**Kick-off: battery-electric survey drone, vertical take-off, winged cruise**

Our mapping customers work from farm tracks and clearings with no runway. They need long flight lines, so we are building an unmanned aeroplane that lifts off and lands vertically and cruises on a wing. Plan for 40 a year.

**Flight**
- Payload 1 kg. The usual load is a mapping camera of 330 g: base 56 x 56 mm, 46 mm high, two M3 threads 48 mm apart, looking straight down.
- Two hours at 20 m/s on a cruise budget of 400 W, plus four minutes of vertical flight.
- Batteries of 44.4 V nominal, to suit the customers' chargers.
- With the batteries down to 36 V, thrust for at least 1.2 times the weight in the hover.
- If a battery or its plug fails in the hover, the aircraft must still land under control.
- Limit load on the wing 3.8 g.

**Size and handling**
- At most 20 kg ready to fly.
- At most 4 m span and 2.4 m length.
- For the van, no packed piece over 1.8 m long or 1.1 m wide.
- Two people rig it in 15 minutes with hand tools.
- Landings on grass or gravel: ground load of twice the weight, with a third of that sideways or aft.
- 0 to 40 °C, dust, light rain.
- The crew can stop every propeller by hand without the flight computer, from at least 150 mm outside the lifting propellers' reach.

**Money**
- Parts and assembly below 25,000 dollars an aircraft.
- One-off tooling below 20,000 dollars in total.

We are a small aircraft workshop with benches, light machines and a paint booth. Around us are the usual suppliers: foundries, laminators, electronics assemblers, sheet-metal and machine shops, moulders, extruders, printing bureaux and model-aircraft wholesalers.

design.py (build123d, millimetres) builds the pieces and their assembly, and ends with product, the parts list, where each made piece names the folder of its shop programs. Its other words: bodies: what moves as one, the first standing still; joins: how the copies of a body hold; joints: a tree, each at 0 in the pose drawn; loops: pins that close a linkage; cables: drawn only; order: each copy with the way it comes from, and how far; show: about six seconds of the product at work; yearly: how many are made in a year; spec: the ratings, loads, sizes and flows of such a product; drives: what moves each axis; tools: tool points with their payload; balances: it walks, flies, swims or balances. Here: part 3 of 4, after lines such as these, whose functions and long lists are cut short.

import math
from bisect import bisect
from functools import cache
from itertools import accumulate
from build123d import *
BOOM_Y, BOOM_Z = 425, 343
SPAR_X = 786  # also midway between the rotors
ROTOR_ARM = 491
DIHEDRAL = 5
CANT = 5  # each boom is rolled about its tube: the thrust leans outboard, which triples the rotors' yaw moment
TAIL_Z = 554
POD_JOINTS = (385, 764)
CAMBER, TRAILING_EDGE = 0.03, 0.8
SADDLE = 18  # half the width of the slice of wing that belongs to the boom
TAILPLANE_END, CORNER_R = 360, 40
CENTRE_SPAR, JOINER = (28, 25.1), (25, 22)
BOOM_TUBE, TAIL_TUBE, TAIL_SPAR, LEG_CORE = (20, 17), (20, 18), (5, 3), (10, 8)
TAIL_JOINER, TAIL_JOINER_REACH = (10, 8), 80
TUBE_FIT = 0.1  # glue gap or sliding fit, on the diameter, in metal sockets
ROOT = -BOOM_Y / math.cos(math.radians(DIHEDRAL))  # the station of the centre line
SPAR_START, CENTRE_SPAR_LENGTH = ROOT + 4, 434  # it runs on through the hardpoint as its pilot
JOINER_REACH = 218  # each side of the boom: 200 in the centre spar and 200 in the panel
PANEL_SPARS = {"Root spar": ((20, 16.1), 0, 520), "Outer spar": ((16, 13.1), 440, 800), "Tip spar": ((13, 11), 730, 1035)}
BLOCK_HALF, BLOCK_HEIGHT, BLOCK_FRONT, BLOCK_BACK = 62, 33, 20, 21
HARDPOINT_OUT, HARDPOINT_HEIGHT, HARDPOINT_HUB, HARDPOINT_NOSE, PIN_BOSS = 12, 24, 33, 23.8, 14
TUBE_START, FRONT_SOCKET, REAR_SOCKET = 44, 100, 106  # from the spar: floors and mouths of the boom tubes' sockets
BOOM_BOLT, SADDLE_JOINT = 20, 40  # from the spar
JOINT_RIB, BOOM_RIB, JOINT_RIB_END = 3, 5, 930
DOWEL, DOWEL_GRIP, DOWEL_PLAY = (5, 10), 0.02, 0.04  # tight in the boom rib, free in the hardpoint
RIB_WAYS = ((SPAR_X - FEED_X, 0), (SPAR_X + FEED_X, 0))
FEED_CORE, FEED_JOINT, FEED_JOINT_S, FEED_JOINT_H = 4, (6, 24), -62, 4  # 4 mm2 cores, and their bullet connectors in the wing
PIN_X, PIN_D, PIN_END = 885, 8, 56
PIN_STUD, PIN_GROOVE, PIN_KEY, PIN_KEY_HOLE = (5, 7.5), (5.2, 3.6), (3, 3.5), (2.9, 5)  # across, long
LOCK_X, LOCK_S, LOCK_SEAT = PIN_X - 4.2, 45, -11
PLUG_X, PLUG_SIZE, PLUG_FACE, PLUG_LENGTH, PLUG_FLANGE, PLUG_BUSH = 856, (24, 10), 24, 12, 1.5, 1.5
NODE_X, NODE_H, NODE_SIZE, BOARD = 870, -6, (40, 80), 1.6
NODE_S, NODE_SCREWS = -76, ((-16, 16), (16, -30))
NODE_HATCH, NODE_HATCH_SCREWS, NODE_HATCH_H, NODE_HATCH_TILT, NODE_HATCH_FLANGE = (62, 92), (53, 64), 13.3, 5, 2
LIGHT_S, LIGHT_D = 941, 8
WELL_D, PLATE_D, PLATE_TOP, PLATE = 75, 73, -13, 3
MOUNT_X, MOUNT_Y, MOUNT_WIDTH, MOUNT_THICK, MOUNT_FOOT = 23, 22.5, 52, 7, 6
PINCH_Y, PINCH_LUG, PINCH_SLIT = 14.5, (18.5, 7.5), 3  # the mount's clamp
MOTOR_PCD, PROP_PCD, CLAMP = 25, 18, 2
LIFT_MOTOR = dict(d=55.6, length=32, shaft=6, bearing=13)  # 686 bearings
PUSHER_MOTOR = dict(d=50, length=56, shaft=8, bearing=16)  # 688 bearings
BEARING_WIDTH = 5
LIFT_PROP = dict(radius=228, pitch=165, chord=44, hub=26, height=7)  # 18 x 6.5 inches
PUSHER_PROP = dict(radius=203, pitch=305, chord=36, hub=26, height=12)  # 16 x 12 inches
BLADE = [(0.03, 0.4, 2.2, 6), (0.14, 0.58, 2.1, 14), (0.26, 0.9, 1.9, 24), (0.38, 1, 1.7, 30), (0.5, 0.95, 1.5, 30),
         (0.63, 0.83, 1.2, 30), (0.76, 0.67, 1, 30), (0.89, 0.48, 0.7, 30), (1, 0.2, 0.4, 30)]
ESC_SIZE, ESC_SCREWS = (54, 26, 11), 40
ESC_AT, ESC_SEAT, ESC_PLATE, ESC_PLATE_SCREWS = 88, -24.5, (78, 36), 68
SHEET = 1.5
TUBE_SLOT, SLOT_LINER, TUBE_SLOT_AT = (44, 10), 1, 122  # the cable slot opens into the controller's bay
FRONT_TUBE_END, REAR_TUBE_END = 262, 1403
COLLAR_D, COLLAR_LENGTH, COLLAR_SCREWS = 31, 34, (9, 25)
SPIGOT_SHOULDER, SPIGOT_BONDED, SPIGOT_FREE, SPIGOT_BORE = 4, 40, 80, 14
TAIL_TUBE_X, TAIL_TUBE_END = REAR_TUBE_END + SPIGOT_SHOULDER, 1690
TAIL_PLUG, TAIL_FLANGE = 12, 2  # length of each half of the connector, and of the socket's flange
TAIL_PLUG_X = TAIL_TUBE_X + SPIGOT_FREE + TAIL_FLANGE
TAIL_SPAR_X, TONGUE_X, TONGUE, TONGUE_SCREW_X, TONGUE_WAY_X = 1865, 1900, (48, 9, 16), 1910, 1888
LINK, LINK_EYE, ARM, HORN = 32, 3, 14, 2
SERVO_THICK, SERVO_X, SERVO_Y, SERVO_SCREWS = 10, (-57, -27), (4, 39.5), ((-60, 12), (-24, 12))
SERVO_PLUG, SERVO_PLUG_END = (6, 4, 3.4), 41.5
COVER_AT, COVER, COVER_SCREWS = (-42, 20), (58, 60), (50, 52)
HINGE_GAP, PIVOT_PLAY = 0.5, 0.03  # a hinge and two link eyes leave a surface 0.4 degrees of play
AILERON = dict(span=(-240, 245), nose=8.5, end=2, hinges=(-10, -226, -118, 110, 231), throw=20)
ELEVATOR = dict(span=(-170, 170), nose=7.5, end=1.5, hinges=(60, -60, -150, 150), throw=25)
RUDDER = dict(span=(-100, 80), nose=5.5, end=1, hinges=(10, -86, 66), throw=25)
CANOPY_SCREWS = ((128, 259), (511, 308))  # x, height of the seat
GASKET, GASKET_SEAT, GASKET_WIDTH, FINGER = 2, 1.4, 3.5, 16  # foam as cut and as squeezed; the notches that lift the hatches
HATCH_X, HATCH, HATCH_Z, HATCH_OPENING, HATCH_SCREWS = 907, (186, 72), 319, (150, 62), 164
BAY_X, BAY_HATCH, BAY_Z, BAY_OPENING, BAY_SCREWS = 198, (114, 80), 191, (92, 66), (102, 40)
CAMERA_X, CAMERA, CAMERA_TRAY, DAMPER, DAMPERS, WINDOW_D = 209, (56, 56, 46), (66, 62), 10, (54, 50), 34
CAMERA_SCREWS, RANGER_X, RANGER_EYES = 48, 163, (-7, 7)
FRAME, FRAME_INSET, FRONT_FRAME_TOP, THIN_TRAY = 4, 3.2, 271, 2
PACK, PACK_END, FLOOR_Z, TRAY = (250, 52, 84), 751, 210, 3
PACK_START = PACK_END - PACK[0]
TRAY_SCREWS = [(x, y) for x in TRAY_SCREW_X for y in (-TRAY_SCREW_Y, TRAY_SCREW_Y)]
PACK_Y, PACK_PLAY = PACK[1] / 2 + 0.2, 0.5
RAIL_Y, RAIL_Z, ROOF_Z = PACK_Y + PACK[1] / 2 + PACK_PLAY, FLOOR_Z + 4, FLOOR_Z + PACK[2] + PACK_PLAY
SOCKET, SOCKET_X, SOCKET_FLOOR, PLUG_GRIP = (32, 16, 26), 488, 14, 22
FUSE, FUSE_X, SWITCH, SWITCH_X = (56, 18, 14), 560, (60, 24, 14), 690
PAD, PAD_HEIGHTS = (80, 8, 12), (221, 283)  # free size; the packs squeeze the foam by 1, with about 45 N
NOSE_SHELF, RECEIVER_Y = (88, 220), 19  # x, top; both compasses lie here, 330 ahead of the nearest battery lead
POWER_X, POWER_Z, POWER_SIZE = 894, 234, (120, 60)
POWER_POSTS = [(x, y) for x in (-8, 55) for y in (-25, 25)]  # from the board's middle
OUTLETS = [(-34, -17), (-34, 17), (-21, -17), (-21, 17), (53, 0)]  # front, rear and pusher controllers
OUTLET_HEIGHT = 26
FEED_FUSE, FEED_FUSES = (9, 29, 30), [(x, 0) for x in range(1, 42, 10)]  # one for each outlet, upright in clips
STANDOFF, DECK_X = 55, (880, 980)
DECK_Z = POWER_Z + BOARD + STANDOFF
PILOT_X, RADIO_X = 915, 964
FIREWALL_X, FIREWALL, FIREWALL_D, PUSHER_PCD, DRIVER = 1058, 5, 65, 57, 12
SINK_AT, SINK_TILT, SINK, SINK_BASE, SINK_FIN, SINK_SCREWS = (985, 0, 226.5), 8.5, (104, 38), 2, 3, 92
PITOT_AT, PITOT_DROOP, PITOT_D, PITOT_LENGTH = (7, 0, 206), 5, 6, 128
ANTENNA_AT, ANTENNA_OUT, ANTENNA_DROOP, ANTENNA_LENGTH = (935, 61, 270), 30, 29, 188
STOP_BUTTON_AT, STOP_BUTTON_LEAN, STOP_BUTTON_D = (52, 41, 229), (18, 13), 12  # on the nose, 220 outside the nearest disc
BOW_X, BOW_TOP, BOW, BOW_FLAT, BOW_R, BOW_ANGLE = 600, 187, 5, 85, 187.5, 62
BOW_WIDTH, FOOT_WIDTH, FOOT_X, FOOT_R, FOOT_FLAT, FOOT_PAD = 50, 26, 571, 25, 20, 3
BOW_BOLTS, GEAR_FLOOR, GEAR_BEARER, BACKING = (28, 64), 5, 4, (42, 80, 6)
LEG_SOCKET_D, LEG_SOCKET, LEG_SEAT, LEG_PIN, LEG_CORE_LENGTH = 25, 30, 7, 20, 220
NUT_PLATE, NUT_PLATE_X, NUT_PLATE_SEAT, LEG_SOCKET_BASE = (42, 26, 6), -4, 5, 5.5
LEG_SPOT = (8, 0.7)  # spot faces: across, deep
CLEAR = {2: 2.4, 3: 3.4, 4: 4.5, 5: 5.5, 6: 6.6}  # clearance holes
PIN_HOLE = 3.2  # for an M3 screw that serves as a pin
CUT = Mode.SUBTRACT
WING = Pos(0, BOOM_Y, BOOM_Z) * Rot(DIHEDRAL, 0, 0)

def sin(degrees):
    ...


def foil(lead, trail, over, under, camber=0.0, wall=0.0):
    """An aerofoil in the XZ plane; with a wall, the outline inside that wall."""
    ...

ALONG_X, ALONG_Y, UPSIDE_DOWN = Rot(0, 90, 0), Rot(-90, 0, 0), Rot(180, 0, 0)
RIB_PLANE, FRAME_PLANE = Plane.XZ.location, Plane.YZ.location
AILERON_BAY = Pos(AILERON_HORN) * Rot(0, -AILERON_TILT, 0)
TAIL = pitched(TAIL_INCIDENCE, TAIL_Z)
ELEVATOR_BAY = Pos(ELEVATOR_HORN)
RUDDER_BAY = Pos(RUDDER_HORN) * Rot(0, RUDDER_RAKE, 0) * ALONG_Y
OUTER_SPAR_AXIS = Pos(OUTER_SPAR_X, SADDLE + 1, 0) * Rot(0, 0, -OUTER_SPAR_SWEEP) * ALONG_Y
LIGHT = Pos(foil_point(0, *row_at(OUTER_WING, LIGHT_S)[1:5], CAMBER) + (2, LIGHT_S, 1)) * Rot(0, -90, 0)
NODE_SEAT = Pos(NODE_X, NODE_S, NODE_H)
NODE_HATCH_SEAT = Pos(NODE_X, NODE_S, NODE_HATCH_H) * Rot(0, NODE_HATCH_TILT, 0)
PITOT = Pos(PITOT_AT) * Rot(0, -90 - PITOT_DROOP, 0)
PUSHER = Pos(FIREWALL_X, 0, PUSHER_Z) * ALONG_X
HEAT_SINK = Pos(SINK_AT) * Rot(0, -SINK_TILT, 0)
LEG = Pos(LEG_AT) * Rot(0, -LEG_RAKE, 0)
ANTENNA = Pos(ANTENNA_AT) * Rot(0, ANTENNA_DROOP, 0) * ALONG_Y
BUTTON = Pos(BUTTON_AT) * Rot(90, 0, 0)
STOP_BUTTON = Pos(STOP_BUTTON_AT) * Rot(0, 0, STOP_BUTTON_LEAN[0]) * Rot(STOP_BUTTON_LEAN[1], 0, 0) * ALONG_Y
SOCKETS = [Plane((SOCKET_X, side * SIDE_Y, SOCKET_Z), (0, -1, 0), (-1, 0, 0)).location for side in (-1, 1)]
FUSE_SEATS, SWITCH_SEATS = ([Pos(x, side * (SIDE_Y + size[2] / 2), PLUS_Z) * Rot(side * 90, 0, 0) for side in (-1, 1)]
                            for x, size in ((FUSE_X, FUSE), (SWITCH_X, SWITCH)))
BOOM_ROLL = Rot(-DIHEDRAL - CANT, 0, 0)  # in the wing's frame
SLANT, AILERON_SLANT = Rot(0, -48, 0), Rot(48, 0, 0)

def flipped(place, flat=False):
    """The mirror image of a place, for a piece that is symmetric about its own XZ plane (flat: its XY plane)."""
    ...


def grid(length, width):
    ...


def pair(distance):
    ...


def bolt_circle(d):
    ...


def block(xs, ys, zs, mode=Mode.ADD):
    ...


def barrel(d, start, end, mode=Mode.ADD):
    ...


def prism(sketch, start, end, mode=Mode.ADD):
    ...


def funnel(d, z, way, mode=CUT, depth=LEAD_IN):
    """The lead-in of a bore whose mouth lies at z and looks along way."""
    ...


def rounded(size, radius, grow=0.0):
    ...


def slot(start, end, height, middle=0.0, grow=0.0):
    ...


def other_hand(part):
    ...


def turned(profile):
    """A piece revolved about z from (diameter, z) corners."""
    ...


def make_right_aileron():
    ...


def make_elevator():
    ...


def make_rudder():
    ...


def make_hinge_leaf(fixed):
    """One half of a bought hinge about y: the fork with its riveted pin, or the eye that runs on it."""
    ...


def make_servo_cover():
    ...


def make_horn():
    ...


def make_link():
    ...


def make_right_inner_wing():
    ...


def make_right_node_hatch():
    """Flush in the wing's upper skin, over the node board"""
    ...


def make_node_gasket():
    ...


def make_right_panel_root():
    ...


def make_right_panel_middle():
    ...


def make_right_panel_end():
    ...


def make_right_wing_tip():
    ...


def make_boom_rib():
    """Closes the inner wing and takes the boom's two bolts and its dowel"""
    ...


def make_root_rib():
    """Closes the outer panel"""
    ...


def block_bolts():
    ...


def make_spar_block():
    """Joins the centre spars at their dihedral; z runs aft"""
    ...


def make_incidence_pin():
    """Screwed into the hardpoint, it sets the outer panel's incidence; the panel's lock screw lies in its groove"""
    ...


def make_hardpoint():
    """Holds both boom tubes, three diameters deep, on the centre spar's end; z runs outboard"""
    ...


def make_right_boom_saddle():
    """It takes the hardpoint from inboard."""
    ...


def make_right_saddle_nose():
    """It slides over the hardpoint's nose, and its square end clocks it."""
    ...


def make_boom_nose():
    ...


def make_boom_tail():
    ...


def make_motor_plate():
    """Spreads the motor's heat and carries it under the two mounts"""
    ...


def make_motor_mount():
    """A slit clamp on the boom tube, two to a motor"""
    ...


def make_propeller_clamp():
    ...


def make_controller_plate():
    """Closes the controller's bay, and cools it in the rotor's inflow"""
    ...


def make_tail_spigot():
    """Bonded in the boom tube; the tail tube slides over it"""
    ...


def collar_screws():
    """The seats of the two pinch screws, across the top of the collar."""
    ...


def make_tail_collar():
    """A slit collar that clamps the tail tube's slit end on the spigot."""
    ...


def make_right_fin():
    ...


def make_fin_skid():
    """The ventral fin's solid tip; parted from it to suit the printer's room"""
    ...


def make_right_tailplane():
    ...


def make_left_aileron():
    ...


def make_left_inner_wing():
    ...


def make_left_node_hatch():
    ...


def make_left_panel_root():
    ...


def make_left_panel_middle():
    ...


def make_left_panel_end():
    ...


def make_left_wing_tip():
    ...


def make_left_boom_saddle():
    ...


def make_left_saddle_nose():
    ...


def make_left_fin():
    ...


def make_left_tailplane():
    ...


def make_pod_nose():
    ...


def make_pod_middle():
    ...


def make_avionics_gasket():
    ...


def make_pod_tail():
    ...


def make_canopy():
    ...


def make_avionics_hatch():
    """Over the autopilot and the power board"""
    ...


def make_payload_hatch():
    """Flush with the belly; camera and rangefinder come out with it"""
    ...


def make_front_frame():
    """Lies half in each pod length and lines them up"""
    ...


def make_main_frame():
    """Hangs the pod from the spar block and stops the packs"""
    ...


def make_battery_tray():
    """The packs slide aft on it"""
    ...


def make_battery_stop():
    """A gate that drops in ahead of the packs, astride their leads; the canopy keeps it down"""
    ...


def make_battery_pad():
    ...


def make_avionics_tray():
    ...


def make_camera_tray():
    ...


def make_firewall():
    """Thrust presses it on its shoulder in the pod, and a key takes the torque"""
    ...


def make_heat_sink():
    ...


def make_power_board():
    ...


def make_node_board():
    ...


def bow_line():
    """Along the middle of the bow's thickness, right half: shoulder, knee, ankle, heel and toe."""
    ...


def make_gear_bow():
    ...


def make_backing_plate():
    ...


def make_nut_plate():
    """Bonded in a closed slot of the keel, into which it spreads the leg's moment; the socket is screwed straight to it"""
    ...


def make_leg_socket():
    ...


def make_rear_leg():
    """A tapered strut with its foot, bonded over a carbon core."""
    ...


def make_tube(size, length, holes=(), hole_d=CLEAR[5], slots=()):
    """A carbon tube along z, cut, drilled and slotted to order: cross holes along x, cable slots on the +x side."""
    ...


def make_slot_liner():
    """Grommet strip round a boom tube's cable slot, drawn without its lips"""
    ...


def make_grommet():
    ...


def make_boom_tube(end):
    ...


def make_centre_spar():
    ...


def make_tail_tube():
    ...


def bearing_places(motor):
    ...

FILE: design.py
def stator_core(motor):
    """The bearing tube and twelve wound teeth of an outrunner"""
    outer, top = motor["d"] / 2 - 3.8, motor["length"] - 6
    barrel(motor["bearing"] + 4, 0, top)
    barrel(motor["bearing"] + 11, 10, top - 3)
    with PolarLocations(0, 12):
        block((9, outer - 1), (-1.5, 1.5), (10, top - 3))
        block((outer - 1.5, outer - 0.4), (-4.2, 4.2), (10, top - 3))
        block((motor["bearing"] / 2 + 6.5, outer - 2), (-3, 3), (8, top - 1))
    barrel(motor["bearing"] - 2, 0, top, CUT)
    low, high = bearing_places(motor)
    barrel(motor["bearing"], 0, low + BEARING_WIDTH, CUT)
    barrel(motor["bearing"], high, top, CUT)


def rotor_bell(motor):
    """The vented bell with its fourteen magnets, shaft and retaining collar."""
    d, length = motor["d"], motor["length"]
    add(turned([(d - 3, 7), (d, 7), (d, length - 4), (d - 4, length - 2.5), (30, length - 2), (26, length), (0, length),
                (0, length - 5), (d - 3, length - 5)]))
    with PolarLocations(d / 2 - 8.5, 6):
        barrel(8, length - 6, length, CUT)
    with PolarLocations(0, 14):
        block((d / 2 - 3.4, d / 2 - 1.4), (-3.8, 3.8), (10, length - 9))
    barrel(motor["shaft"] - 0.04, 0.5, length)
    barrel(motor["shaft"] + 2, 0.5, 1.45)
    barrel(motor["shaft"] + 2, length - 5.95, length)


def make_lift_stator():
    with BuildPart() as stator:
        barrel(44, 0, 5)
        stator_core(LIFT_MOTOR)
        with Locations(bolt_circle(MOTOR_PCD)):
            barrel(3, 0, 5, CUT)  # M3
    return stator.part


def make_lift_rotor():
    top = LIFT_MOTOR["length"]
    with BuildPart() as rotor:
        rotor_bell(LIFT_MOTOR)
        barrel(LIFT_MOTOR["shaft"] - 0.04, top, top + 5)  # the propeller's pilot
        with Locations(pair(PROP_PCD)):
            barrel(3, top - 5, top, CUT)  # M3
    return rotor.part


def make_pusher_stator():
    with BuildPart() as stator:
        with BuildSketch():
            Circle(19)
            for angle in (45, -45):
                SlotOverall(PUSHER_PCD + 7, 11, rotation=angle)
            with Locations(bolt_circle(PUSHER_PCD)):
                Circle(CLEAR[3] / 2, mode=CUT)
        extrude(amount=3)
        stator_core(PUSHER_MOTOR)
    return stator.part


def make_pusher_rotor():
    top = PUSHER_MOTOR["length"]
    with BuildPart() as rotor:
        rotor_bell(PUSHER_MOTOR)
        barrel(22, top, top + DRIVER)  # knurled driver
        barrel(8, top, top + DRIVER + 26)  # M8
    return rotor.part


def make_motor_bearing(motor):
    bore, d, width = motor["shaft"], motor["bearing"], BEARING_WIDTH
    side = [(bore, 0), (bore + 2.2, 0), (bore + 2.2, 0.3), (d - 2, 0.3), (d - 2, 0), (d, 0)]
    return turned(side + [(across, width - z) for across, z in side[::-1]])


def propeller(radius, pitch, chord, hub, height):
    """Two twisted blades along y; it pulls towards +z when it turns anticlockwise about z."""
    sections = []
    for share, width, depth, limit in BLADE:
        r, c = radius * share, chord * width
        angle = min(math.degrees(math.atan(pitch / (2 * math.pi * r))), limit)
        sections.append(Pos(0, r, 0) * Rot(0, angle, 0) * foil(-0.4 * c, 0.6 * c, depth, depth, CAMBER))
    with PolarLocations(0, 2):
        add(Solid.make_loft(sections))
    barrel(hub, -height / 2, height / 2)


@cache
def make_lift_propeller():
    with BuildPart() as prop:
        propeller(**LIFT_PROP)
        barrel(LIFT_MOTOR["shaft"], -10, 10, CUT)
        with Locations(pair(PROP_PCD)):
            barrel(PIN_HOLE, -10, 10, CUT)
    return prop.part


def make_pusher_propeller():
    """Left-handed, so that its drag tightens the hub nut."""
    with BuildPart() as prop:
        propeller(**PUSHER_PROP)
        barrel(8.2, -10, 10, CUT)
    return other_hand(prop.part)


def make_controller():
    with BuildPart() as case:
        prism(rounded(ESC_SIZE, 2), 0, ESC_SIZE[2])
        chamfer(case.faces().sort_by(Axis.Z)[-1].edges(), 1)
        with Locations(pair(ESC_SCREWS)):
            barrel(2, 0, 5, CUT)  # M2
    return case.part


def make_servo_case():
    half = SERVO_THICK / 2
    with BuildPart() as case:
        block(SERVO_X, SERVO_Y, (-half, half))
        chamfer(case.edges().filter_by(Axis.Y), 0.8)
        block((SERVO_X[0] - 5.5, SERVO_X[1] + 5.5), (8, 16), (-half, half))
        with Locations(*SERVO_SCREWS):
            barrel(2, -half, half, CUT)  # M2
        with Locations(Pos(-LINK, 0, 0) * ALONG_Y):
            barrel(5, SERVO_Y[0], SERVO_Y[0] + 8, CUT)
        add(make_servo_plug(0), mode=CUT)
    return case.part


def make_servo_plug(grow=0.02):
    """The lead's plug, a push fit in the socket in the servo's end."""
    width, depth, height = SERVO_PLUG
    with BuildPart() as plug:
        block((COVER_AT[0] - width / 2 - grow, COVER_AT[0] + width / 2 + grow), (SERVO_Y[1] - depth, SERVO_PLUG_END),
              (-height / 2 - grow, height / 2 + grow))
        chamfer(plug.edges().filter_by(Axis.Y).group_by(Axis.X)[0], 1)
    return plug.part

def make_servo_output():
    """The splined output shaft along z, with its metal arm along x."""
    with BuildPart() as output:
        with BuildSketch():
            Circle(3.75)
            add(slot(-3, ARM + 3, 6))
            with Locations((ARM, 0)):
                Circle(1, mode=CUT)  # M2
        extrude(amount=HORN / 2, both=True)
        barrel(7, 0, SERVO_Y[0] - 0.1)
        barrel(4.94, 0, SERVO_Y[0] + 7.9)
    return output.part


def make_case(size, radius=2, edge=0.8):
    """The plain housing of a bought unit, standing on z = 0."""
    with BuildPart() as case:
        prism(rounded(size, radius), 0, size[2])
        chamfer(case.faces().sort_by(Axis.Z)[-1].edges(), edge)
    return case.part


def make_power_plug(width, depth, height):
    """An XT connector's housing, keyed by its two cut corners."""
    with BuildPart() as plug:
        block((-depth / 2, depth / 2), (-width / 2, width / 2), (0, height))
        chamfer(plug.edges().filter_by(Axis.Z).group_by(Axis.Y)[-1], depth / 3)
    return plug.part


def make_battery_socket():
    with BuildPart() as socket:
        add(make_power_plug(*SOCKET))
        with Locations((0, 0, SOCKET_FLOOR)):
            add(make_power_plug(SOCKET[0] - 3, SOCKET[1] - 3, SOCKET[2] - SOCKET_FLOOR), mode=CUT)
    return socket.part


def make_battery_plug():
    with BuildPart() as plug:
        add(make_power_plug(SOCKET[0] - 2.96, SOCKET[1] - 2.96, SOCKET[2] - SOCKET_FLOOR))  # a push fit in its socket
        with Locations((0, 0, SOCKET[2] - SOCKET_FLOOR)):
            add(make_power_plug(*SOCKET[:2], PLUG_GRIP))
    return plug.part


def wing_plug_section(grow=0.0):
    return slot(-PLUG_SIZE[0] / 2, PLUG_SIZE[0] / 2, PLUG_SIZE[1], grow=grow)


def make_wing_socket():
    """Its flange is caught between hardpoint and saddle; the halves meet at z = 0."""
    with BuildPart() as socket:
        prism(wing_plug_section(), -PLUG_LENGTH, 0)
        prism(wing_plug_section(PLUG_FLANGE), -PLUG_LENGTH, PLUG_FLANGE - PLUG_LENGTH)
        with Locations(pair(16)):
            barrel(3.1, -7.5, 0, CUT)
            funnel(3.1, 0, 1)
        with Locations(grid(4, 4)):
            barrel(1.1, -4.5, 0, CUT)
    return socket.part


def make_wing_plug():
    """Its two tapered pins lead the four fine ones."""
    with BuildPart() as plug:
        prism(wing_plug_section(), 0, PLUG_LENGTH)
        with Locations(pair(16)):
            add(turned([(0, -7), (1.6, -7), (3, -5.5), (3, 0), (0, 0)]))
        with Locations(grid(4, 4)):
            barrel(1, -4, 0)
    return plug.part


def make_plug_bush():
    """Lets the wing plug float, so that joiner and incidence pin alone carry the panel."""
    with BuildPart() as bush:
        prism(wing_plug_section(PLUG_BUSH), 0, PLUG_LENGTH)
        prism(wing_plug_section(), 0, PLUG_LENGTH, CUT)
    return bush.part


def tail_plug_nose(d):
    with BuildSketch() as nose:
        Circle(d / 2)
        with Locations((d - 1, 0)):  # the flat keys it
            Rectangle(d, d, mode=CUT)
    return nose.sketch


def make_tail_socket():
    """Its flange stops on the spigot's end; the halves meet at z = 0."""
    with BuildPart() as socket:
        barrel(SPIGOT_BORE - TUBE_FIT, -TAIL_PLUG, 0)
        barrel(SPIGOT_BORE + 2, -TAIL_FLANGE, 0)
        prism(tail_plug_nose(10), -7, 0, CUT)
    return socket.part


def make_tail_plug():
    """Drawn out of the tail tube on its coiled leads and plugged by hand; the tube then slides over it with room all round."""
    with BuildPart() as plug:
        barrel(SPIGOT_BORE, 0, TAIL_PLUG)
        prism(tail_plug_nose(10.04), -7, 0)  # a push fit in its socket
    return plug.part


def make_autopilot():
    with BuildPart() as pilot:
        add(make_case((44, 40, 12)))
        add(make_case((36, 36, 22), 3, 2))
    return pilot.part


def make_camera():
    with BuildPart() as camera:
        add(make_case(CAMERA, 4, 2))
        barrel(36, -9, 0)
        barrel(26, -9, -7, CUT)
        with Locations(pair(CAMERA_SCREWS)):
            barrel(3, 0, 6, CUT)  # M3
    return camera.part


def make_rangefinder():
    with BuildPart() as ranger:
        add(make_case((18, 30, 26)))
        with Locations([(0, y) for y in RANGER_EYES]):
            barrel(8, -4, 0)
    return ranger.part


def make_pitot_probe():
    d = PITOT_D
    return turned([(2, -28), (d, -28), (d, 0), (12, 0), (d, 12), (d, PITOT_LENGTH - 5), (3, PITOT_LENGTH), (2, PITOT_LENGTH)])


def make_antenna():
    """An SMA bulkhead along z, a knuckle, and the whip along x."""
    with BuildPart() as antenna:
        barrel(6.35, -10, 0)
        barrel(11, 0, ANTENNA_OUT)
        with Locations((0, 0, ANTENNA_OUT)):
            barrel(15, -7.5, 7.5)
            with Locations(ALONG_X):
                add(turned([(0, 0), (12, 0), (11, 70), (6.5, 80), (5.5, ANTENNA_LENGTH - 2), (3, ANTENNA_LENGTH), (0, ANTENNA_LENGTH)]))
    return antenna.part


def make_light():
    with BuildPart() as light:
        barrel(LIGHT_D, -12, 10)
        fillet(light.edges().sort_by(Axis.Z)[-1], 3.5)
    return light.part


def make_arming_button():
    with BuildPart() as button:
        add(turned([(0, -15), (7, -15), (7, 0), (10, 0), (10, 1), (8.5, 2), (6, 2), (6, 3.5), (5, 4), (0, 4)]))  # M7 x 0.75
        block((-2.5, 2.5), (-0.3, 0.3), (-19, -15))
    return button.part


def make_stop_button():
    d = STOP_BUTTON_D
    with BuildPart() as button:
        add(turned([(0, -16), (d, -16), (d, 0), (d + 3, 0), (d + 3, 1), (d + 1, 2), (d - 2, 2), (d - 2, 4), (d - 3, 4.5), (0, 4.5)]))  # M12 x 0.75
        block((-3, 3), (-0.3, 0.3), (-19, -16))
    return button.part


# ======================================================================== fasteners
HEADS = {"ISO4762": {3: (5.5, 3), 5: (8.5, 5), 6: (10, 6)}, "ISO7380": {3: (5.7, 1.65), 4: (7.6, 2.2), 5: (9.5, 2.75)},
         "ISO7045": {2: (4, 1.6)}, "TAPPING": {2.2: (4.2, 1.8)}}


def make_screw(standard, d, length):
    if standard == "ISO10642":
        height, head = 0, [(d, -0.62 * d), (2.24 * d, 0)]
    else:
        across, height = HEADS[standard][d]
        crown = [(across, 0.9 * height), (0.9 * across, height)]
        dome = [(across, 0.2 * height), (0.85 * across, 0.6 * height), (0.5 * across, height)]
        head = [(d, 0), (across, 0), *(crown if standard == "ISO4762" else dome)]
    with BuildPart() as screw:
        add(turned([(0, -length), (0.76 * d, -length), (d, 0.12 * d - length), *head, (0, height)]))
        with BuildSketch(Plane.XY.offset(height)):
            RegularPolygon(0.38 * d, 6)
        extrude(amount=-0.4 * d, mode=CUT)
    return screw.part


def make_link_screw():
    with BuildPart() as screw:
        add(turned([(0, -HORN), (2, -HORN), (2, 0), (LINK_EYE - PIVOT_PLAY, 0), (LINK_EYE - PIVOT_PLAY, 1.8), (5, 1.8), (5, 3.3), (0, 3.3)]))
        with BuildSketch(Plane.XY.offset(3.3)):
            RegularPolygon(0.87, 6)
        extrude(amount=-1, mode=CUT)
    return screw.part


def make_nut(d, flats, height):
    with BuildPart() as nut:
        with BuildSketch():
            RegularPolygon(flats / 2, 6, major_radius=False)
            Circle(d / 2, mode=CUT)
        extrude(amount=height)
    return nut.part


def make_lock_nut(d, flats, height, overall):
    with BuildPart() as nut:
        add(make_nut(d, flats, height))
        add(turned([(d, height), (0.94 * flats, height), (0.8 * flats, overall), (d, overall)]))
    return nut.part


def make_ring(bore, d, start, end):
    return turned([(bore, start), (d, start), (d, end), (bore, end)])


def make_dowel(d, length):
    return turned([(0, 0), (0.8 * d, 0), (d, 0.1 * d), (d, length - 0.1 * d), (0.8 * d, length), (0, length)])


def make_standoff():
    with BuildPart() as standoff:
        add(make_nut(3, 5.5, STANDOFF))
        barrel(3, -6, STANDOFF - 8)
    return standoff.part


# ======================================================================== places of the copies
def both(*places, flat=False):
    """Each place on the right side, after its twin on the left."""
    return [p for place in places for p in (flipped(place, flat), place)]


def in_bays(*places, flat=False):
    """Places in each of the six servo bays: left and right aileron, elevator and rudder."""
    right = [[WING * AILERON_BAY * flipped(p, flat) for p in places], [TAIL * ELEVATOR_BAY * p for p in places],
             [FIN_PLANE * RUDDER_BAY * p for p in places]]
    return [p for bay in right for p in [*(flipped(q, flat) for q in bay), *bay]]


def at_rotors(*places):
    """Places at each lift drive: left front, right front, left rear, right rear."""
    return [rotor * place for rotor in ROTORS for place in places]


def on(frame, points, z=0.0, turn=Rot()):
    return [frame * Pos(x, y, z) * turn for x, y in points]


def spanwise(x, s, h=0.0):
    return WING * Pos(x, s, h) * ALONG_Y


def on_boom(x):
    return Pos(x, BOOM_Y, BOOM_Z) * ALONG_X


def boom_tube_place(way):
    return WING * BOOM_ROLL * Plane((SPAR_X + way * TUBE_START, 0, 0), (0, 0, -1), (way, 0, 0)).location


FIN_PLANE = Pos(0, BOOM_Y, 0)
ROTORS = [Pos(SPAR_X + way * ROTOR_ARM, side * BOOM_Y, BOOM_Z) * Rot(-side * CANT, 0, 0) for way in (-1, 1) for side in (-1, 1)]
MOTOR = Pos(0, 0, PLATE_TOP - PLATE) * Rot(0, 0, 90) * UPSIDE_DOWN
HUB_END = LIFT_MOTOR["length"] + LIFT_PROP["height"]
LIFT_HUB = MOTOR * Pos(0, 0, HUB_END - LIFT_PROP["height"] / 2) * UPSIDE_DOWN
PUSHER_HUB_END = PUSHER_MOTOR["length"] + DRIVER + PUSHER_PROP["height"]
SPAR_BLOCK = Pos(SPAR_X, 0, BOOM_Z + ROOT * sin(DIHEDRAL)) * FRAME_PLANE
BAY, TOP_HATCH, POWER, GEAR = Pos(BAY_X, 0, BAY_Z), Pos(HATCH_X, 0, HATCH_Z), Pos(POWER_X, 0, POWER_Z), Pos(BOW_X, 0, BOW_TOP)
CAMERA_SEAT = Pos(CAMERA_X, 0, BAY_Z - 1 + DAMPER)
NODE = WING * NODE_SEAT
NODES = [flipped(NODE) * Rot(0, 0, 180), NODE]
COVER_FACE = -SERVO_THICK / 2 - SHEET
DECK_TOP, LEG_FLAT = DECK_Z + THIN_TRAY, LEG_SOCKET_D / 2 - LEG_SPOT[1]
BAYS = both(WING * AILERON_BAY, TAIL * ELEVATOR_BAY, FIN_PLANE * RUDDER_BAY)
SURFACE_KINDS = (AILERON, AILERON, ELEVATOR, ELEVATOR, RUDDER, RUDDER)
HINGES = [bay * Pos(0, side * y, 0) for bay, kind, side in zip(BAYS, SURFACE_KINDS, (-1, 1) * 3) for y in kind["hinges"]]
COLLARS = [Pos(TAIL_TUBE_X + COLLAR_LENGTH, -BOOM_Y, BOOM_Z) * Rot(0, 0, 180) * ALONG_X, on_boom(TAIL_TUBE_X)]
PANEL_LOCK = WING * Pos(LOCK_X, LOCK_S, LOCK_SEAT) * UPSIDE_DOWN
CONTROLLERS = [rotor * Pos(way * ESC_AT, 0, ESC_SEAT) for rotor, way in zip(ROTORS, (1, 1, -1, -1))]
TONGUE_SCREW = TAIL * Pos(TONGUE_SCREW_X, TAILPLANE_END + TONGUE[2] / 2, TAIL_Z) * UPSIDE_DOWN
HATCH_SEATS = [Pos(x, 0, z) for x, z in CANOPY_SCREWS] + on(TOP_HATCH, pair(HATCH_SCREWS))

if __name__ == "__main__":
    boom_nose, boom_tail, hardpoint = make_boom_nose(), make_boom_tail(), make_hardpoint()
    boom_rib, root_rib, incidence_pin = make_boom_rib(), make_root_rib(), make_incidence_pin()
    motor_plate, motor_mount, propeller_clamp = make_motor_plate(), make_motor_mount(), make_propeller_clamp()
    controller_plate, controller = make_controller_plate(), make_controller()
    tail_spigot, tail_collar, elevator, rudder = make_tail_spigot(), make_tail_collar(), make_elevator(), make_rudder()
    fixed_leaf, moving_leaf = make_hinge_leaf(True), make_hinge_leaf(False)
    servo_cover, horn, link, fin_skid = make_servo_cover(), make_horn(), make_link(), make_fin_skid()
    servo_case, servo_output, link_screw = make_servo_case(), make_servo_output(), make_link_screw()
    lift_stator, lift_rotor = make_lift_stator(), make_lift_rotor()
    lift_bearing, pusher_bearing = make_motor_bearing(LIFT_MOTOR), make_motor_bearing(PUSHER_MOTOR)
    anticlockwise, clockwise = make_lift_propeller(), other_hand(make_lift_propeller())
    centre_spar, joiner, dowel = make_centre_spar(), make_tube(JOINER, 2 * JOINER_REACH), make_dowel(*DOWEL)
    root_spar, outer_spar, tip_spar = (Pos(0, 0, start) * make_tube(size, end - start) for size, start, end in PANEL_SPARS.values())
    front_tube, rear_tube = make_boom_tube(FRONT_TUBE_END), make_boom_tube(REAR_TUBE_END)
    tail_tube, node_gasket = make_tail_tube(), make_node_gasket()
    node_board, light, antenna = make_node_board(), make_light(), make_antenna()
    wing_socket, wing_plug, plug_bush = make_wing_socket(), make_wing_plug(), make_plug_bush()
    feed_joint, fuse, switch = make_ring(0, FEED_JOINT[0], -FEED_JOINT[1] / 2, FEED_JOINT[1] / 2), make_case(FUSE, 4, 2), make_case(SWITCH)
    tail_socket, tail_plug, servo_plug = make_tail_socket(), make_tail_plug(), make_servo_plug()
    pack, battery_pad, battery_socket, battery_plug = make_case(PACK, 4, 3), make_battery_pad(), make_battery_socket(), make_battery_plug()
    power_plug, receiver, standoff = make_power_plug(16, 8.2, OUTLET_HEIGHT), make_case((30, 30, 12), 4, 2), make_standoff()
    feed_fuse = make_case(FEED_FUSE)
    damper, foot = turned([(0, 0), (8, 0), (8, 3), (6, 5), (8, 7), (8, DAMPER), (0, DAMPER)]), make_ring(0, 10, -FOOT_PAD, 0)
    short_insert, insert = make_ring(3, 4, -4, 0), make_ring(3, 4, -6, 0)
    grommet, slot_liner, antenna_nut = make_grommet(), make_slot_liner(), make_nut(6.35, 8, 2)
    cover_screw, case_screw = make_screw("TAPPING", 2.2, 6.5), make_screw("ISO7045", 2, 5)
    short_screw, button_screw = make_screw("ISO7380", 3, 6), make_screw("ISO7380", 3, 8)
    pinch_screw, collar_screw, lock_screw = make_screw("ISO4762", 3, 20), make_screw("ISO4762", 3, 12), make_screw("ISO7380", 3, 16)
    mount_screw, propeller_screw = make_screw("ISO4762", 3, 8), make_screw("ISO4762", 3, 14)
    cross_screw, tray_screw, gear_bolt = make_screw("ISO4762", 3, 30), make_screw("ISO10642", 3, 8), make_screw("ISO7380", 4, 16)
    boom_bolt, wing_bolt = make_screw("ISO4762", 5, 35), make_screw("ISO4762", 5, 45)

    assembly = Compound(children=[
        Pos() * make_pod_tail(),  # Pod tail-1
        Pos() * make_pod_middle(),  # Pod middle-1
        Pos() * make_pod_nose(),  # Pod nose-1
        SLANT.inverse() * make_canopy(),  # Canopy-1
        TOP_HATCH * make_avionics_hatch(),  # Avionics hatch-1
        TOP_HATCH * Pos(0, 0, -GASKET_SEAT) * make_avionics_gasket(),  # Avionics gasket-1
        BAY * make_payload_hatch(),  # Payload hatch-1
        Pos(POD_JOINTS[0], 0, 0) * FRAME_PLANE * make_front_frame(),  # Front frame-1
        Pos(POD_JOINTS[1], 0, 0) * FRAME_PLANE * make_main_frame(),  # Main frame-1
        PUSHER * make_firewall(),  # Firewall-1
        SPAR_BLOCK * make_spar_block(),  # Spar block-1
        *[p * wing_bolt for p in on(SPAR_BLOCK, block_bolts(), -BLOCK_FRONT - FRAME, UPSIDE_DOWN)],  # Wing bolt
        *[p * centre_spar for p in both(spanwise(SPAR_X, SPAR_START))],  # Centre spar

        flipped(WING) * make_left_inner_wing(),  # Left inner wing-1
        WING * make_right_inner_wing(),  # Right inner wing-1
        *[p * boom_rib for p in both(WING * Pos(SPAR_X, -SADDLE - BOOM_RIB / 2, 0) * RIB_PLANE, flat=True)],  # Boom rib
        *[p * grommet for p in both(*[spanwise(x, -SADDLE - BOOM_RIB / 2, h) for x, h in RIB_WAYS])],  # Grommet
        *[p * dowel for p in both(spanwise(PIN_X, -SADDLE - BOOM_RIB))],  # Boom dowel
        *[p * feed_joint for p in both(*[spanwise(x, FEED_JOINT_S, up * FEED_JOINT_H) for x, _ in RIB_WAYS for up in (-1, 1)])],  # Feed connector
        *[p * node_gasket for p in both(WING * NODE_HATCH_SEAT * Pos(0, 0, -GASKET_SEAT))],  # Node gasket
        flipped(WING * NODE_HATCH_SEAT) * make_left_node_hatch(),  # Left node hatch-1
        WING * NODE_HATCH_SEAT * make_right_node_hatch(),  # Right node hatch-1
        *[p * cover_screw for seat in both(WING * NODE_HATCH_SEAT) for p in on(seat, grid(*NODE_HATCH_SCREWS), NODE_HATCH_FLANGE)],  # Node hatch screw
        flipped(WING) * make_left_panel_root(),  # Left panel root-1
        WING * make_right_panel_root(),  # Right panel root-1
        flipped(WING) * make_left_panel_middle(),  # Left panel middle-1
        WING * make_right_panel_middle(),  # Right panel middle-1
        flipped(WING) * make_left_panel_end(),  # Left panel end-1
        WING * make_right_panel_end(),  # Right panel end-1
        flipped(WING) * make_left_wing_tip(),  # Left wing tip-1
        WING * make_right_wing_tip(),  # Right wing tip-1
        *[p * root_rib for p in both(WING * Pos(SPAR_X, SADDLE + JOINT_RIB / 2, 0) * RIB_PLANE, flat=True)],  # Root rib
        *[p * joiner for p in both(spanwise(SPAR_X, -JOINER_REACH))],  # Wing joiner
        *[p * root_spar for p in both(WING * OUTER_SPAR_AXIS)],  # Root spar
        *[p * outer_spar for p in both(WING * OUTER_SPAR_AXIS)],  # Outer spar
        *[p * tip_spar for p in both(WING * OUTER_SPAR_AXIS)],  # Tip spar
        *[p * incidence_pin for p in both(spanwise(PIN_X, SADDLE))],  # Incidence pin
        *[p * short_insert for p in both(PANEL_LOCK)],  # Lock insert
        *[p * lock_screw for p in both(PANEL_LOCK)],  # Panel lock screw
        *[p * wing_socket for p in both(spanwise(PLUG_X, PLUG_FACE))],  # Wing socket
        *[p * wing_plug for p in both(spanwise(PLUG_X, PLUG_FACE))],  # Wing plug
        *[p * plug_bush for p in both(spanwise(PLUG_X, PLUG_FACE))],  # Plug bush
        *[p * light for p in both(WING * LIGHT)],  # Position light

        flipped(WING) * make_left_boom_saddle(),  # Left boom saddle-1
        WING * make_right_boom_saddle(),  # Right boom saddle-1
        flipped(WING) * make_left_saddle_nose(),  # Left saddle nose-1
        WING * make_right_saddle_nose(),  # Right saddle nose-1
        *[p * SLANT.inverse() * boom_nose for p in ROTORS[:2]],  # Boom nose
        *[p * boom_tail for p in ROTORS[2:]],  # Boom tail
        *[p * hardpoint for p in both(spanwise(SPAR_X, 0))],  # Hardpoint
        *[p * boom_bolt for p in both(*on(spanwise(SPAR_X, HARDPOINT_OUT), pair(2 * BOOM_BOLT)))],  # Boom bolt
        *[p * front_tube for p in both(boom_tube_place(-1))],  # Front boom tube
        *[p * rear_tube for p in both(boom_tube_place(1))],  # Rear boom tube
        *[p * Pos(0, 0, ROTOR_ARM - TUBE_SLOT_AT - TUBE_START) * slot_liner for p in both(boom_tube_place(-1), boom_tube_place(1))],  # Slot liner
        *[p * motor_mount for p in at_rotors(*on(Pos(), pair(2 * MOUNT_X), 0, FRAME_PLANE))],  # Motor mount
        *[p * pinch_screw for p in at_rotors(*on(Pos(0, PINCH_Y), pair(2 * MOUNT_X), PLATE_TOP, UPSIDE_DOWN))],  # Pinch screw
        *[p * motor_plate for p in at_rotors(Pos(0, 0, PLATE_TOP))],  # Motor plate
        *[p * mount_screw for p in at_rotors(*on(MOTOR, grid(2 * MOUNT_Y, 2 * MOUNT_X)))],  # Mount screw
        *[p * button_screw for p in at_rotors(*on(Pos(), bolt_circle(MOTOR_PCD), PLATE_TOP))],  # Motor screw
        *[p * lift_stator for p in at_rotors(MOTOR)],  # Lift stator
        *[p * lift_rotor for p in at_rotors(MOTOR)],  # Lift rotor
        *[p * lift_bearing for p in at_rotors(*[MOTOR * Pos(0, 0, z) for z in bearing_places(LIFT_MOTOR)])],  # Lift bearing
        *[ROTORS[k] * LIFT_HUB * clockwise for k in (0, 3)],  # Clockwise propeller
        *[ROTORS[k] * LIFT_HUB * anticlockwise for k in (1, 2)],  # Anticlockwise propeller
        *[p * propeller_clamp for p in at_rotors(MOTOR * Pos(0, 0, HUB_END))],  # Propeller clamp
        *[p * propeller_screw for p in at_rotors(*on(MOTOR, pair(PROP_PCD), HUB_END + CLAMP))],  # Propeller screw
        *[p * controller_plate for p in CONTROLLERS],  # Controller plate
        *[p * controller for p in [*CONTROLLERS, HEAT_SINK]],  # Motor controller
        *[p * case_screw for seat in CONTROLLERS for p in on(seat, pair(ESC_SCREWS), -SHEET, UPSIDE_DOWN)],  # Controller screw
        *[p * case_screw for p in on(HEAT_SINK, pair(ESC_SCREWS), -SINK_BASE, UPSIDE_DOWN)],  # Controller screw
        *[p * short_screw for seat in CONTROLLERS for p in on(seat, pair(ESC_PLATE_SCREWS), -SHEET, UPSIDE_DOWN)],  # Plate screw
        *[p * short_screw for p in on(HEAT_SINK, pair(SINK_SCREWS), -SINK_BASE, UPSIDE_DOWN)],  # Plate screw
        *[p * short_insert for seat in CONTROLLERS for p in on(seat, pair(ESC_PLATE_SCREWS), 0, UPSIDE_DOWN)],  # Plate insert
        *[p * short_insert for p in on(HEAT_SINK, pair(SINK_SCREWS), 0, UPSIDE_DOWN)],  # Plate insert
        HEAT_SINK * make_heat_sink(),  # Heat sink-1

        PUSHER * make_pusher_stator(),  # Pusher stator-1
        PUSHER * make_pusher_rotor(),  # Pusher rotor-1
        *[PUSHER * Pos(0, 0, z) * pusher_bearing for z in bearing_places(PUSHER_MOTOR)],  # Pusher bearing
        *[p * mount_screw for p in on(PUSHER, bolt_circle(PUSHER_PCD), 3)],  # Firewall screw
        PUSHER * Pos(0, 0, PUSHER_HUB_END - PUSHER_PROP["height"] / 2) * UPSIDE_DOWN * make_pusher_propeller(),  # Pusher propeller-1
        PUSHER * Pos(0, 0, PUSHER_HUB_END) * make_ring(8.4, 16, 0, 1.6),  # Hub washer-1
        PUSHER * Pos(0, 0, PUSHER_HUB_END + 1.6) * make_lock_nut(8, 13, 6.8, 9.2),  # Hub nut-1

        *[p * tail_spigot for p in both(on_boom(REAR_TUBE_END))],  # Tail spigot
        *[p * tail_collar for p in COLLARS],  # Tail collar
        *[p * tail_tube for p in both(on_boom(TAIL_TUBE_X))],  # Tail tube
        *[p * tail_socket for p in both(on_boom(TAIL_PLUG_X))],  # Tail socket
        *[p * tail_plug for p in both(on_boom(TAIL_PLUG_X))],  # Tail plug
        *[collar * p * collar_screw for collar in COLLARS for p in collar_screws()],  # Tail lock screw
        flipped(FIN_PLANE) * make_left_fin(),  # Left fin-1
        FIN_PLANE * make_right_fin(),  # Right fin-1
        *[p * fin_skid for p in both(FIN_PLANE)],  # Fin skid
        TAIL * make_left_tailplane(),  # Left tailplane-1
        TAIL * make_right_tailplane(),  # Right tailplane-1
        TAIL * Pos(TAIL_SPAR_X, -TAILPLANE_END - TONGUE[2], TAIL_Z) * ALONG_Y * make_tube(TAIL_SPAR, 2 * (TAILPLANE_END + TONGUE[2])),  # Tail spar-1
        TAIL * Pos(TONGUE_SCREW_X, -TAIL_JOINER_REACH, TAIL_Z) * ALONG_Y * make_tube(TAIL_JOINER, 2 * TAIL_JOINER_REACH),  # Tail joiner-1
        *[p * insert for p in both(TONGUE_SCREW * Pos(0, 0, TONGUE[1] / 2))],  # Tongue insert
        *[p * button_screw for p in both(TONGUE_SCREW * Pos(0, 0, TONGUE[1] / 2 + 2))],  # Tongue screw

        flipped(WING * AILERON_BAY * AILERON_SLANT.inverse()) * make_left_aileron(),  # Left aileron-1
        WING * AILERON_BAY * AILERON_SLANT.inverse() * make_right_aileron(),  # Right aileron-1
        *[p * elevator for p in both(TAIL * ELEVATOR_BAY)],  # Elevator
        *[p * rudder for p in both(FIN_PLANE * RUDDER_BAY, flat=True)],  # Rudder
        *[p * fixed_leaf for p in HINGES],  # Fixed hinge leaf
        *[p * moving_leaf for p in HINGES],  # Moving hinge leaf
        *[p * servo_cover for p in in_bays(Pos(0, 0, COVER_FACE + SHEET / 2), flat=True)],  # Servo cover
        *[p * servo_case for p in in_bays(Pos(), flat=True)],  # Servo case
        *[p * servo_plug for p in in_bays(Pos(), flat=True)],  # Servo plug
        *[p * servo_output for p in in_bays(Plane((-LINK, 0, 0), (0, 0, -1), (0, 1, 0)).location)],  # Servo output
        *[p * horn for p in in_bays(RIB_PLANE, flat=True)],  # Horn
        *[p * link for p in in_bays(Pos(-LINK / 2, -HORN / 2 - 0.9, -ARM) * RIB_PLANE, flat=True)],  # Link
        *[p * link_screw for p in in_bays(*on(Pos(), [(-LINK, -HORN / 2), (0, -HORN / 2)], -ARM, RIB_PLANE))],  # Link screw
        *[p * case_screw for p in in_bays(*on(Pos(), SERVO_SCREWS, COVER_FACE, UPSIDE_DOWN))],  # Servo screw
        *[p * cover_screw for p in in_bays(*on(Pos(COVER_AT), grid(*COVER_SCREWS), COVER_FACE, UPSIDE_DOWN))],  # Cover screw

        Pos(BOW_X, 0, 0) * make_gear_bow(),  # Gear bow-1
        GEAR * Pos(0, 0, GEAR_FLOOR) * make_backing_plate(),  # Backing plate-1
        *[p * gear_bolt for p in on(GEAR, grid(*BOW_BOLTS), -BOW, UPSIDE_DOWN)],  # Gear bolt
        *[p * foot for p in both(Pos(FOOT_X, bow_line()[-1].X - FOOT_FLAT / 2, FOOT_PAD))],  # Rubber foot
        LEG * UPSIDE_DOWN * make_leg_socket(),  # Leg socket-1
        LEG * make_rear_leg(),  # Rear leg-1
        LEG * Pos(0, 0, -LEG_SEAT) * Rot(180, 0, 90) * make_tube(LEG_CORE, LEG_CORE_LENGTH, [LEG_PIN - LEG_SEAT], PIN_HOLE),  # Leg core-1
        LEG * Pos(0, 0, NUT_PLATE_SEAT) * make_nut_plate(),  # Nut plate-1
        LEG * Pos(0, 0, NUT_PLATE_SEAT - LEG_SOCKET_BASE) * UPSIDE_DOWN * make_screw("ISO4762", 6, 12),  # Socket screw-1
        LEG * Pos(0, LEG_FLAT, -LEG_PIN) * ALONG_Y * cross_screw,  # Leg screw-1
        LEG * Pos(0, -LEG_FLAT, -LEG_PIN) * RIB_PLANE * make_lock_nut(3, 5.5, 2.4, 4),  # Leg nut-1

        Pos(0, 0, FLOOR_Z) * make_battery_tray(),  # Battery tray-1
        *[p * insert for p in on(Pos(), TRAY_SCREWS, FLOOR_Z - TRAY)],  # Tray insert
        *[p * tray_screw for p in on(Pos(), TRAY_SCREWS, FLOOR_Z)],  # Tray screw
        Pos(PACK_START, 0, RAIL_Z) * FRAME_PLANE * make_battery_stop(),  # Battery stop-1
        *[Pos(POD_JOINTS[1] - FRAME / 2 - PAD[2], 0, z) * FRAME_PLANE * battery_pad for z in PAD_HEIGHTS],  # Battery pad
        *[p * pack for p in both(Pos(PACK_END - PACK[0] / 2, PACK_Y, FLOOR_Z))],  # Battery pack
        *[p * battery_socket for p in SOCKETS],  # Battery socket
        *[p * Pos(0, 0, SOCKET_FLOOR) * battery_plug for p in SOCKETS],  # Battery plug
        *[p * fuse for p in FUSE_SEATS],  # Main fuse
        *[p * switch for p in SWITCH_SEATS],  # Main switch
        POWER * make_power_board(),  # Power board-1
        *[p * power_plug for p in on(POWER, OUTLETS, BOARD)],  # Power connector
        *[p * feed_fuse for p in on(POWER, FEED_FUSES, BOARD)],  # Feed fuse
        *[p * insert for p in on(POWER, POWER_POSTS)],  # Board insert
        *[p * standoff for p in on(POWER, POWER_POSTS, BOARD)],  # Standoff

        Pos(POWER_X, 0, DECK_Z) * make_avionics_tray(),  # Avionics tray-1
        *[p * button_screw for p in on(POWER, POWER_POSTS, DECK_TOP - POWER_Z)],  # Deck screw
        *[p * node_board for p in NODES],  # Node board
        *[p * cover_screw for seat in NODES for p in on(seat, NODE_SCREWS, BOARD)],  # Node screw
        Pos(PILOT_X, 0, DECK_TOP) * make_autopilot(),  # Autopilot-1
        Pos(RADIO_X, 0, DECK_TOP) * make_case((30, 42, 13)),  # Radio-1
        *[p * receiver for p in both(Pos(NOSE_SHELF[0], RECEIVER_Y, NOSE_SHELF[1]))],  # Satellite receiver
        Pos(NOSE_SHELF[0], 0, NOSE_SHELF[1] - 2) * UPSIDE_DOWN * make_case((26, 20, 12)),  # Airspeed sensor-1
        PITOT * make_pitot_probe(),  # Pitot probe-1
        *[p * antenna for p in both(ANTENNA)],  # Antenna
        *[p * antenna_nut for p in both(ANTENNA * Pos(0, 0, -6.5))],  # Antenna nut
        BUTTON * make_arming_button(),  # Arming button-1
        BUTTON * Pos(0, 0, -6) * make_nut(7, 10, 2),  # Button nut-1
        STOP_BUTTON * make_stop_button(),  # Stop button-1
        STOP_BUTTON * Pos(0, 0, -6) * make_nut(STOP_BUTTON_D, 14, 2),  # Stop button nut-1

        CAMERA_SEAT * make_camera_tray(),  # Camera tray-1
        CAMERA_SEAT * Pos(0, 0, THIN_TRAY) * make_camera(),  # Camera-1
        *[p * short_screw for p in on(CAMERA_SEAT, pair(CAMERA_SCREWS), 0, UPSIDE_DOWN)],  # Camera screw
        *[p * damper for p in on(CAMERA_SEAT, grid(*DAMPERS), -DAMPER)],  # Damper
        Pos(CAMERA_X, 0, BAY_Z - 2) * make_ring(0, WINDOW_D, 0, 2),  # Camera window-1
        Pos(RANGER_X, 0, BAY_Z) * make_rangefinder(),  # Rangefinder-1
        *[p * short_insert for p in on(BAY, grid(*BAY_SCREWS), 0, UPSIDE_DOWN)],  # Payload insert
        *[p * short_screw for p in on(BAY, grid(*BAY_SCREWS), -2, UPSIDE_DOWN)],  # Payload screw
        *[p * insert for p in HATCH_SEATS],  # Hatch insert
        *[p * Pos(0, 0, 3) * button_screw for p in HATCH_SEATS],  # Hatch screw
    ])


# ======================================================================== pieces
WHITE, BLACK, CARBON = "white paint", "black paint", "#1c1c1e plastic"
AL, HARD_AL, SHEET_AL, LAMINATE = "aluminium 6061-T6", "aluminium 7075-T6", "aluminium 5052-H32", "phenolic laminate"
SIDES = ((1, "Left", -1), (2, "Right", 1))
HANDED = ("inner wing", "boom saddle", "panel root", "panel middle", "panel end", "wing tip", "aileron", "fin", "tailplane",
          "node hatch", "saddle nose")
# A lift propeller gives 43 N (the hover) at 6300 rpm and 0.9 N m, and 80 N at 8600 rpm and 1.7 N m, for which its motor needs 41 V.
LIFT_UNIT = "brushless outrunner motor 5014, 230 rpm/V, 44.4 V, 1800 W peak"
PUSHER_UNIT = "brushless outrunner motor 4130, 190 rpm/V, 44.4 V, 1400 W peak"
SERVO_UNIT = "wing servo 10 mm, 8 V, 1.05 N m, steel gears, magnetic encoder, with metal arm"
HINGE_UNIT = "pinned control-surface hinge 8 x 30, glass-filled nylon with a riveted steel pin"


def made(material, finish, *names, **more):
    return {name: {"folder": name.lower().replace(" ", "_"), "material": material, "finish": finish, **more} for name in names}


def standard(size, *names):
    return {name: {"bought": size} for name in names}


def screws(size, *names, finish="stainless steel"):
    return {name: {"bought": size, "finish": finish} for name in names}


def unit(name, grams, finish="black plastic", **more):
    return {"bought": name, "grams": grams, "finish": finish, **more}


def carbon(size, length, finish=""):
    grams = round(math.pi / 4 * (size[0] ** 2 - size[1] ** 2) * length * 1.55e-3)
    return unit(f"roll-wrapped carbon fibre tube {size[0]} x {size[1]}, {length} long{finish}", grams, CARBON, material="carbon fibre")


def thread(d, pitch, start, end, points=((0, 0),), male=False):
    return [{"male": male, "d": d, "pitch": pitch, "from": [x, y, start], "to": [x, y, end]} for x, y in points]


pieces = {
    **made("PA12", WHITE, "Pod nose", "Pod middle", "Pod tail", "Canopy", "Avionics hatch", "Payload hatch", "Boom nose",
           "Boom tail", "Fin skid", "Elevator", "Rudder", *(f"{hand} {name}" for _, hand, _ in SIDES for name in HANDED)),
    **made("PA12", BLACK, "Rear leg"),
    **made(LAMINATE, CARBON, "Front frame", "Main frame", "Root rib", "Battery tray", "Avionics tray", "Camera tray"),
    **made(AL, "aluminium", "Firewall", "Spar block", "Motor mount", "Backing plate", "Tail spigot"),
    **made(AL, "aluminium", "Hardpoint", threads=thread(PIN_STUD[0], 0.8, SADDLE, BOOM_TUBE[0] / 2, [(PIN_X - SPAR_X, 0)])),
    **made(AL, BLACK, "Motor plate", "Propeller clamp", "Tail collar", "Leg socket", "Horn", "Link"),
    **made(AL, "grey anodised aluminium", "Heat sink"),
    **made(SHEET_AL, BLACK, "Servo cover"),
    **made(SHEET_AL, WHITE, "Controller plate"),
    **made(SHEET_AL, "aluminium", "Battery stop"),
    **made(HARD_AL, BLACK, "Gear bow"),
    **made(HARD_AL, "aluminium", "Boom rib", "Nut plate"),
    **made("stainless steel 303", "stainless steel", "Incidence pin", threads=thread(PIN_STUD[0], 0.8, 0, -PIN_STUD[1], male=True)),
    **made("foam", "black rubber", "Battery pad", "Avionics gasket", "Node gasket"),
    **made("FR4", "green plastic", "Power board", "Node board"),

    # The cross holes of bonded tubes are drilled through their fittings after bonding, but drawn as bought
    "Centre spar": carbon(CENTRE_SPAR, CENTRE_SPAR_LENGTH),
    "Wing joiner": carbon(JOINER, 2 * JOINER_REACH, ", ground to h8"),
    **{name: carbon(size, end - start) for name, (size, start, end) in PANEL_SPARS.items()},
    "Front boom tube": carbon(BOOM_TUBE, SPAR_X - TUBE_START - FRONT_TUBE_END),
    "Rear boom tube": carbon(BOOM_TUBE, REAR_TUBE_END - SPAR_X - TUBE_START),
    "Tail tube": carbon(TAIL_TUBE, TAIL_TUBE_END - TAIL_TUBE_X),
    "Tail spar": carbon(TAIL_SPAR, 2 * (TAILPLANE_END + TONGUE[2])),
    "Tail joiner": carbon(TAIL_JOINER, 2 * TAIL_JOINER_REACH),
    "Leg core": carbon(LEG_CORE, LEG_CORE_LENGTH),

    "Lift stator": unit(LIFT_UNIT, 150, "copper", threads=thread(3, 0.5, 0, 5, bolt_circle(MOTOR_PCD))),
    "Lift rotor": unit(LIFT_UNIT, 95, "dark grey paint", threads=thread(3, 0.5, LIFT_MOTOR["length"], LIFT_MOTOR["length"] - 5, pair(PROP_PCD))),
    "Lift bearing": unit(LIFT_UNIT, 2.7, "stainless steel"),
    "Pusher stator": unit(PUSHER_UNIT, 245, "copper"),
    "Pusher rotor": unit(PUSHER_UNIT, 155, "dark grey paint", threads=thread(8, 1.25, PUSHER_HUB_END - 2, PUSHER_HUB_END + 14, male=True)),
    "Pusher bearing": unit(PUSHER_UNIT, 4, "stainless steel"),
    "Clockwise propeller": unit("carbon propeller 18 x 6.5, clockwise", 35, CARBON, material="carbon fibre"),
    "Anticlockwise propeller": unit("carbon propeller 18 x 6.5, anticlockwise", 35, CARBON, material="carbon fibre"),
    "Pusher propeller": unit("carbon propeller 16 x 12, left-handed", 42, CARBON, material="carbon fibre"),
    "Motor controller": unit("potted sensorless ESC 12S 60 A with isolated pulse input, active brake and input capacitors", 45, "dark grey paint",
                             material="aluminium", threads=thread(2, 0.4, 0, 5, pair(ESC_SCREWS))),
    "Servo case": unit(SERVO_UNIT, 26, "#b02a22 paint", material="aluminium", threads=thread(2, 0.4, -SERVO_THICK / 2, SERVO_THICK / 2, SERVO_SCREWS)),
    "Servo output": unit(SERVO_UNIT, 2, BLACK, material="steel", threads=thread(2, 0.4, -HORN / 2, HORN / 2, [(ARM, 0)])),
    "Fixed hinge leaf": unit(HINGE_UNIT, 0.4, "white plastic", material="PA6-GF30"),
    "Moving hinge leaf": unit(HINGE_UNIT, 0.2, "white plastic", material="PA6-GF30"),
    "Battery pack": unit("lithium-ion battery pack 12S 44.4 V 13.5 Ah 10 C with thermistor, and a protection circuit that reports "
                         "by SMBus and cuts off charging only", 2600, "#27508f plastic"),
    "Battery socket": unit("AS150U socket, 70 A, 140 A peak, with signal pins", 18),
    "Battery plug": unit("AS150U anti-spark plug with covered contacts, 70 A, 140 A peak", 18),
    "Main fuse": unit("covered fuse holder 58 V with a MIDI fuse 100 A, and a mini fuse 5 A on a tap ahead of it", 28),
    "Main switch": unit("solid-state battery switch 60 V 120 A with soft start, off while a stop contact is closed", 40, "aluminium"),
    "Feed connector": unit("bullet connector 4 mm, 70 A, plug and socket in their sleeves", 3, "red plastic"),
    "Power connector": unit("XT60 connector, board socket with its cable plug", 7, "yellow plastic"),
    "Feed fuse": unit("MAXI blade fuse 50 A 58 V in board clips", 8, "red plastic"),
    "Wing socket": unit("blind-mating connector, 2 + 4 poles, flanged socket", 4),
    "Wing plug": unit("blind-mating connector, 2 + 4 poles, plug", 4),
    "Plug bush": unit("soft rubber sleeve, wall 1.5, 12 long", 1.4, "black rubber", material="rubber"),
    "Tail socket": unit("keyed round push-pull connector, 6 poles, flanged socket", 2),
    "Tail plug": unit("keyed round push-pull connector, 6 poles, cable plug", 3),
    "Servo plug": unit("keyed plug, 3 poles at a pitch of 1.5", 0.2, "white plastic"),
    "Position light": unit("LED position light 8 V 0.3 W", 3, "white plastic"),
    "Autopilot": unit("autopilot 5 V with three damped IMUs, two barometers and three terminated CAN buses", 75, "orange plastic"),
    "Radio": unit("telemetry and control radio 900 MHz 5 V with two stop contacts", 20, "aluminium"),
    "Satellite receiver": unit("GNSS receiver with patch antenna and compass, CAN, 5 V", 20),
    "Airspeed sensor": unit("differential pressure sensor, CAN, 5 V", 8),
    "Pitot probe": unit("pitot-static tube 6 mm", 12, BLACK, material="aluminium"),
    "Antenna": unit("900 MHz dipole antenna on SMA bulkhead", 22, threads=thread(6.35, 0.706, 0, -10, male=True)),
    "Antenna nut": unit("SMA nut 1/4-36", 0.4, "brass", threads=thread(6.35, 0.706, 0, 2)),
    "Arming button": unit("sealed push button switch 7 mm, 24 V 0.1 A", 3, threads=thread(7, 0.75, 0, -10, male=True)),
    "Button nut": unit("panel nut M7 x 0.75", 0.7, "brass", threads=thread(7, 0.75, 0, 2)),
    "Stop button": unit("sealed latching push button switch 12 mm, two poles, 24 V 1 A", 8, "red plastic",
                        threads=thread(STOP_BUTTON_D, 0.75, 0, -12, male=True)),
    "Stop button nut": unit("panel nut M12 x 0.75", 1, "brass", threads=thread(STOP_BUTTON_D, 0.75, 0, 2)),
    "Camera": unit("mapping camera 24 MP with 25 mm lens, 12 V 5 W", 330, "dark grey paint", threads=thread(3, 0.5, 0, 6, pair(CAMERA_SCREWS))),
    "Rangefinder": unit("laser rangefinder 100 m, 5 V", 14),
    "Camera window": unit("optical glass window 34 x 2", 4.5, "clear", material="glass"),
    "Grommet": unit("rubber grommet, bore 12, for a hole of 14 in a panel of 5", 0.7, "black rubber", material="rubber"),
    "Slot liner": unit("rubber grommet strip for a wall of 1.5, cut to length", 0.3, "black rubber", material="rubber"),
    "Damper": unit("self-adhesive rubber damper 8 x 10", 0.6, "black rubber", material="rubber"),
    "Standoff": unit("hexagon standoff M3 x 55, male and female", 4, "aluminium", material="aluminium",
                     threads=thread(3, 0.5, 0, -6, male=True) + thread(3, 0.5, STANDOFF, STANDOFF - 8)),
    "Link screw": unit("shoulder screw 3 x 1.8, M2", 0.4, "blackened steel", threads=thread(2, 0.4, 0, -HORN, male=True)),

    **standard("FOOT 10x3", "Rubber foot"),
    **standard("INSERT M3x4", "Plate insert", "Payload insert", "Lock insert"),
    **standard("INSERT M3x6", "Tongue insert", "Tray insert", "Board insert", "Hatch insert"),
    **screws("ISO4762 M5x45", "Wing bolt"),
    **screws("ISO4762 M5x35", "Boom bolt"),
    **screws("ISO4762 M3x8", "Mount screw", "Firewall screw"),
    **screws("ISO4762 M3x14", "Propeller screw"),
    **screws("ISO4762 M3x12", "Tail lock screw"),
    **screws("ISO4762 M3x20", "Pinch screw"),
    **screws("ISO4762 M3x30", "Leg screw"),
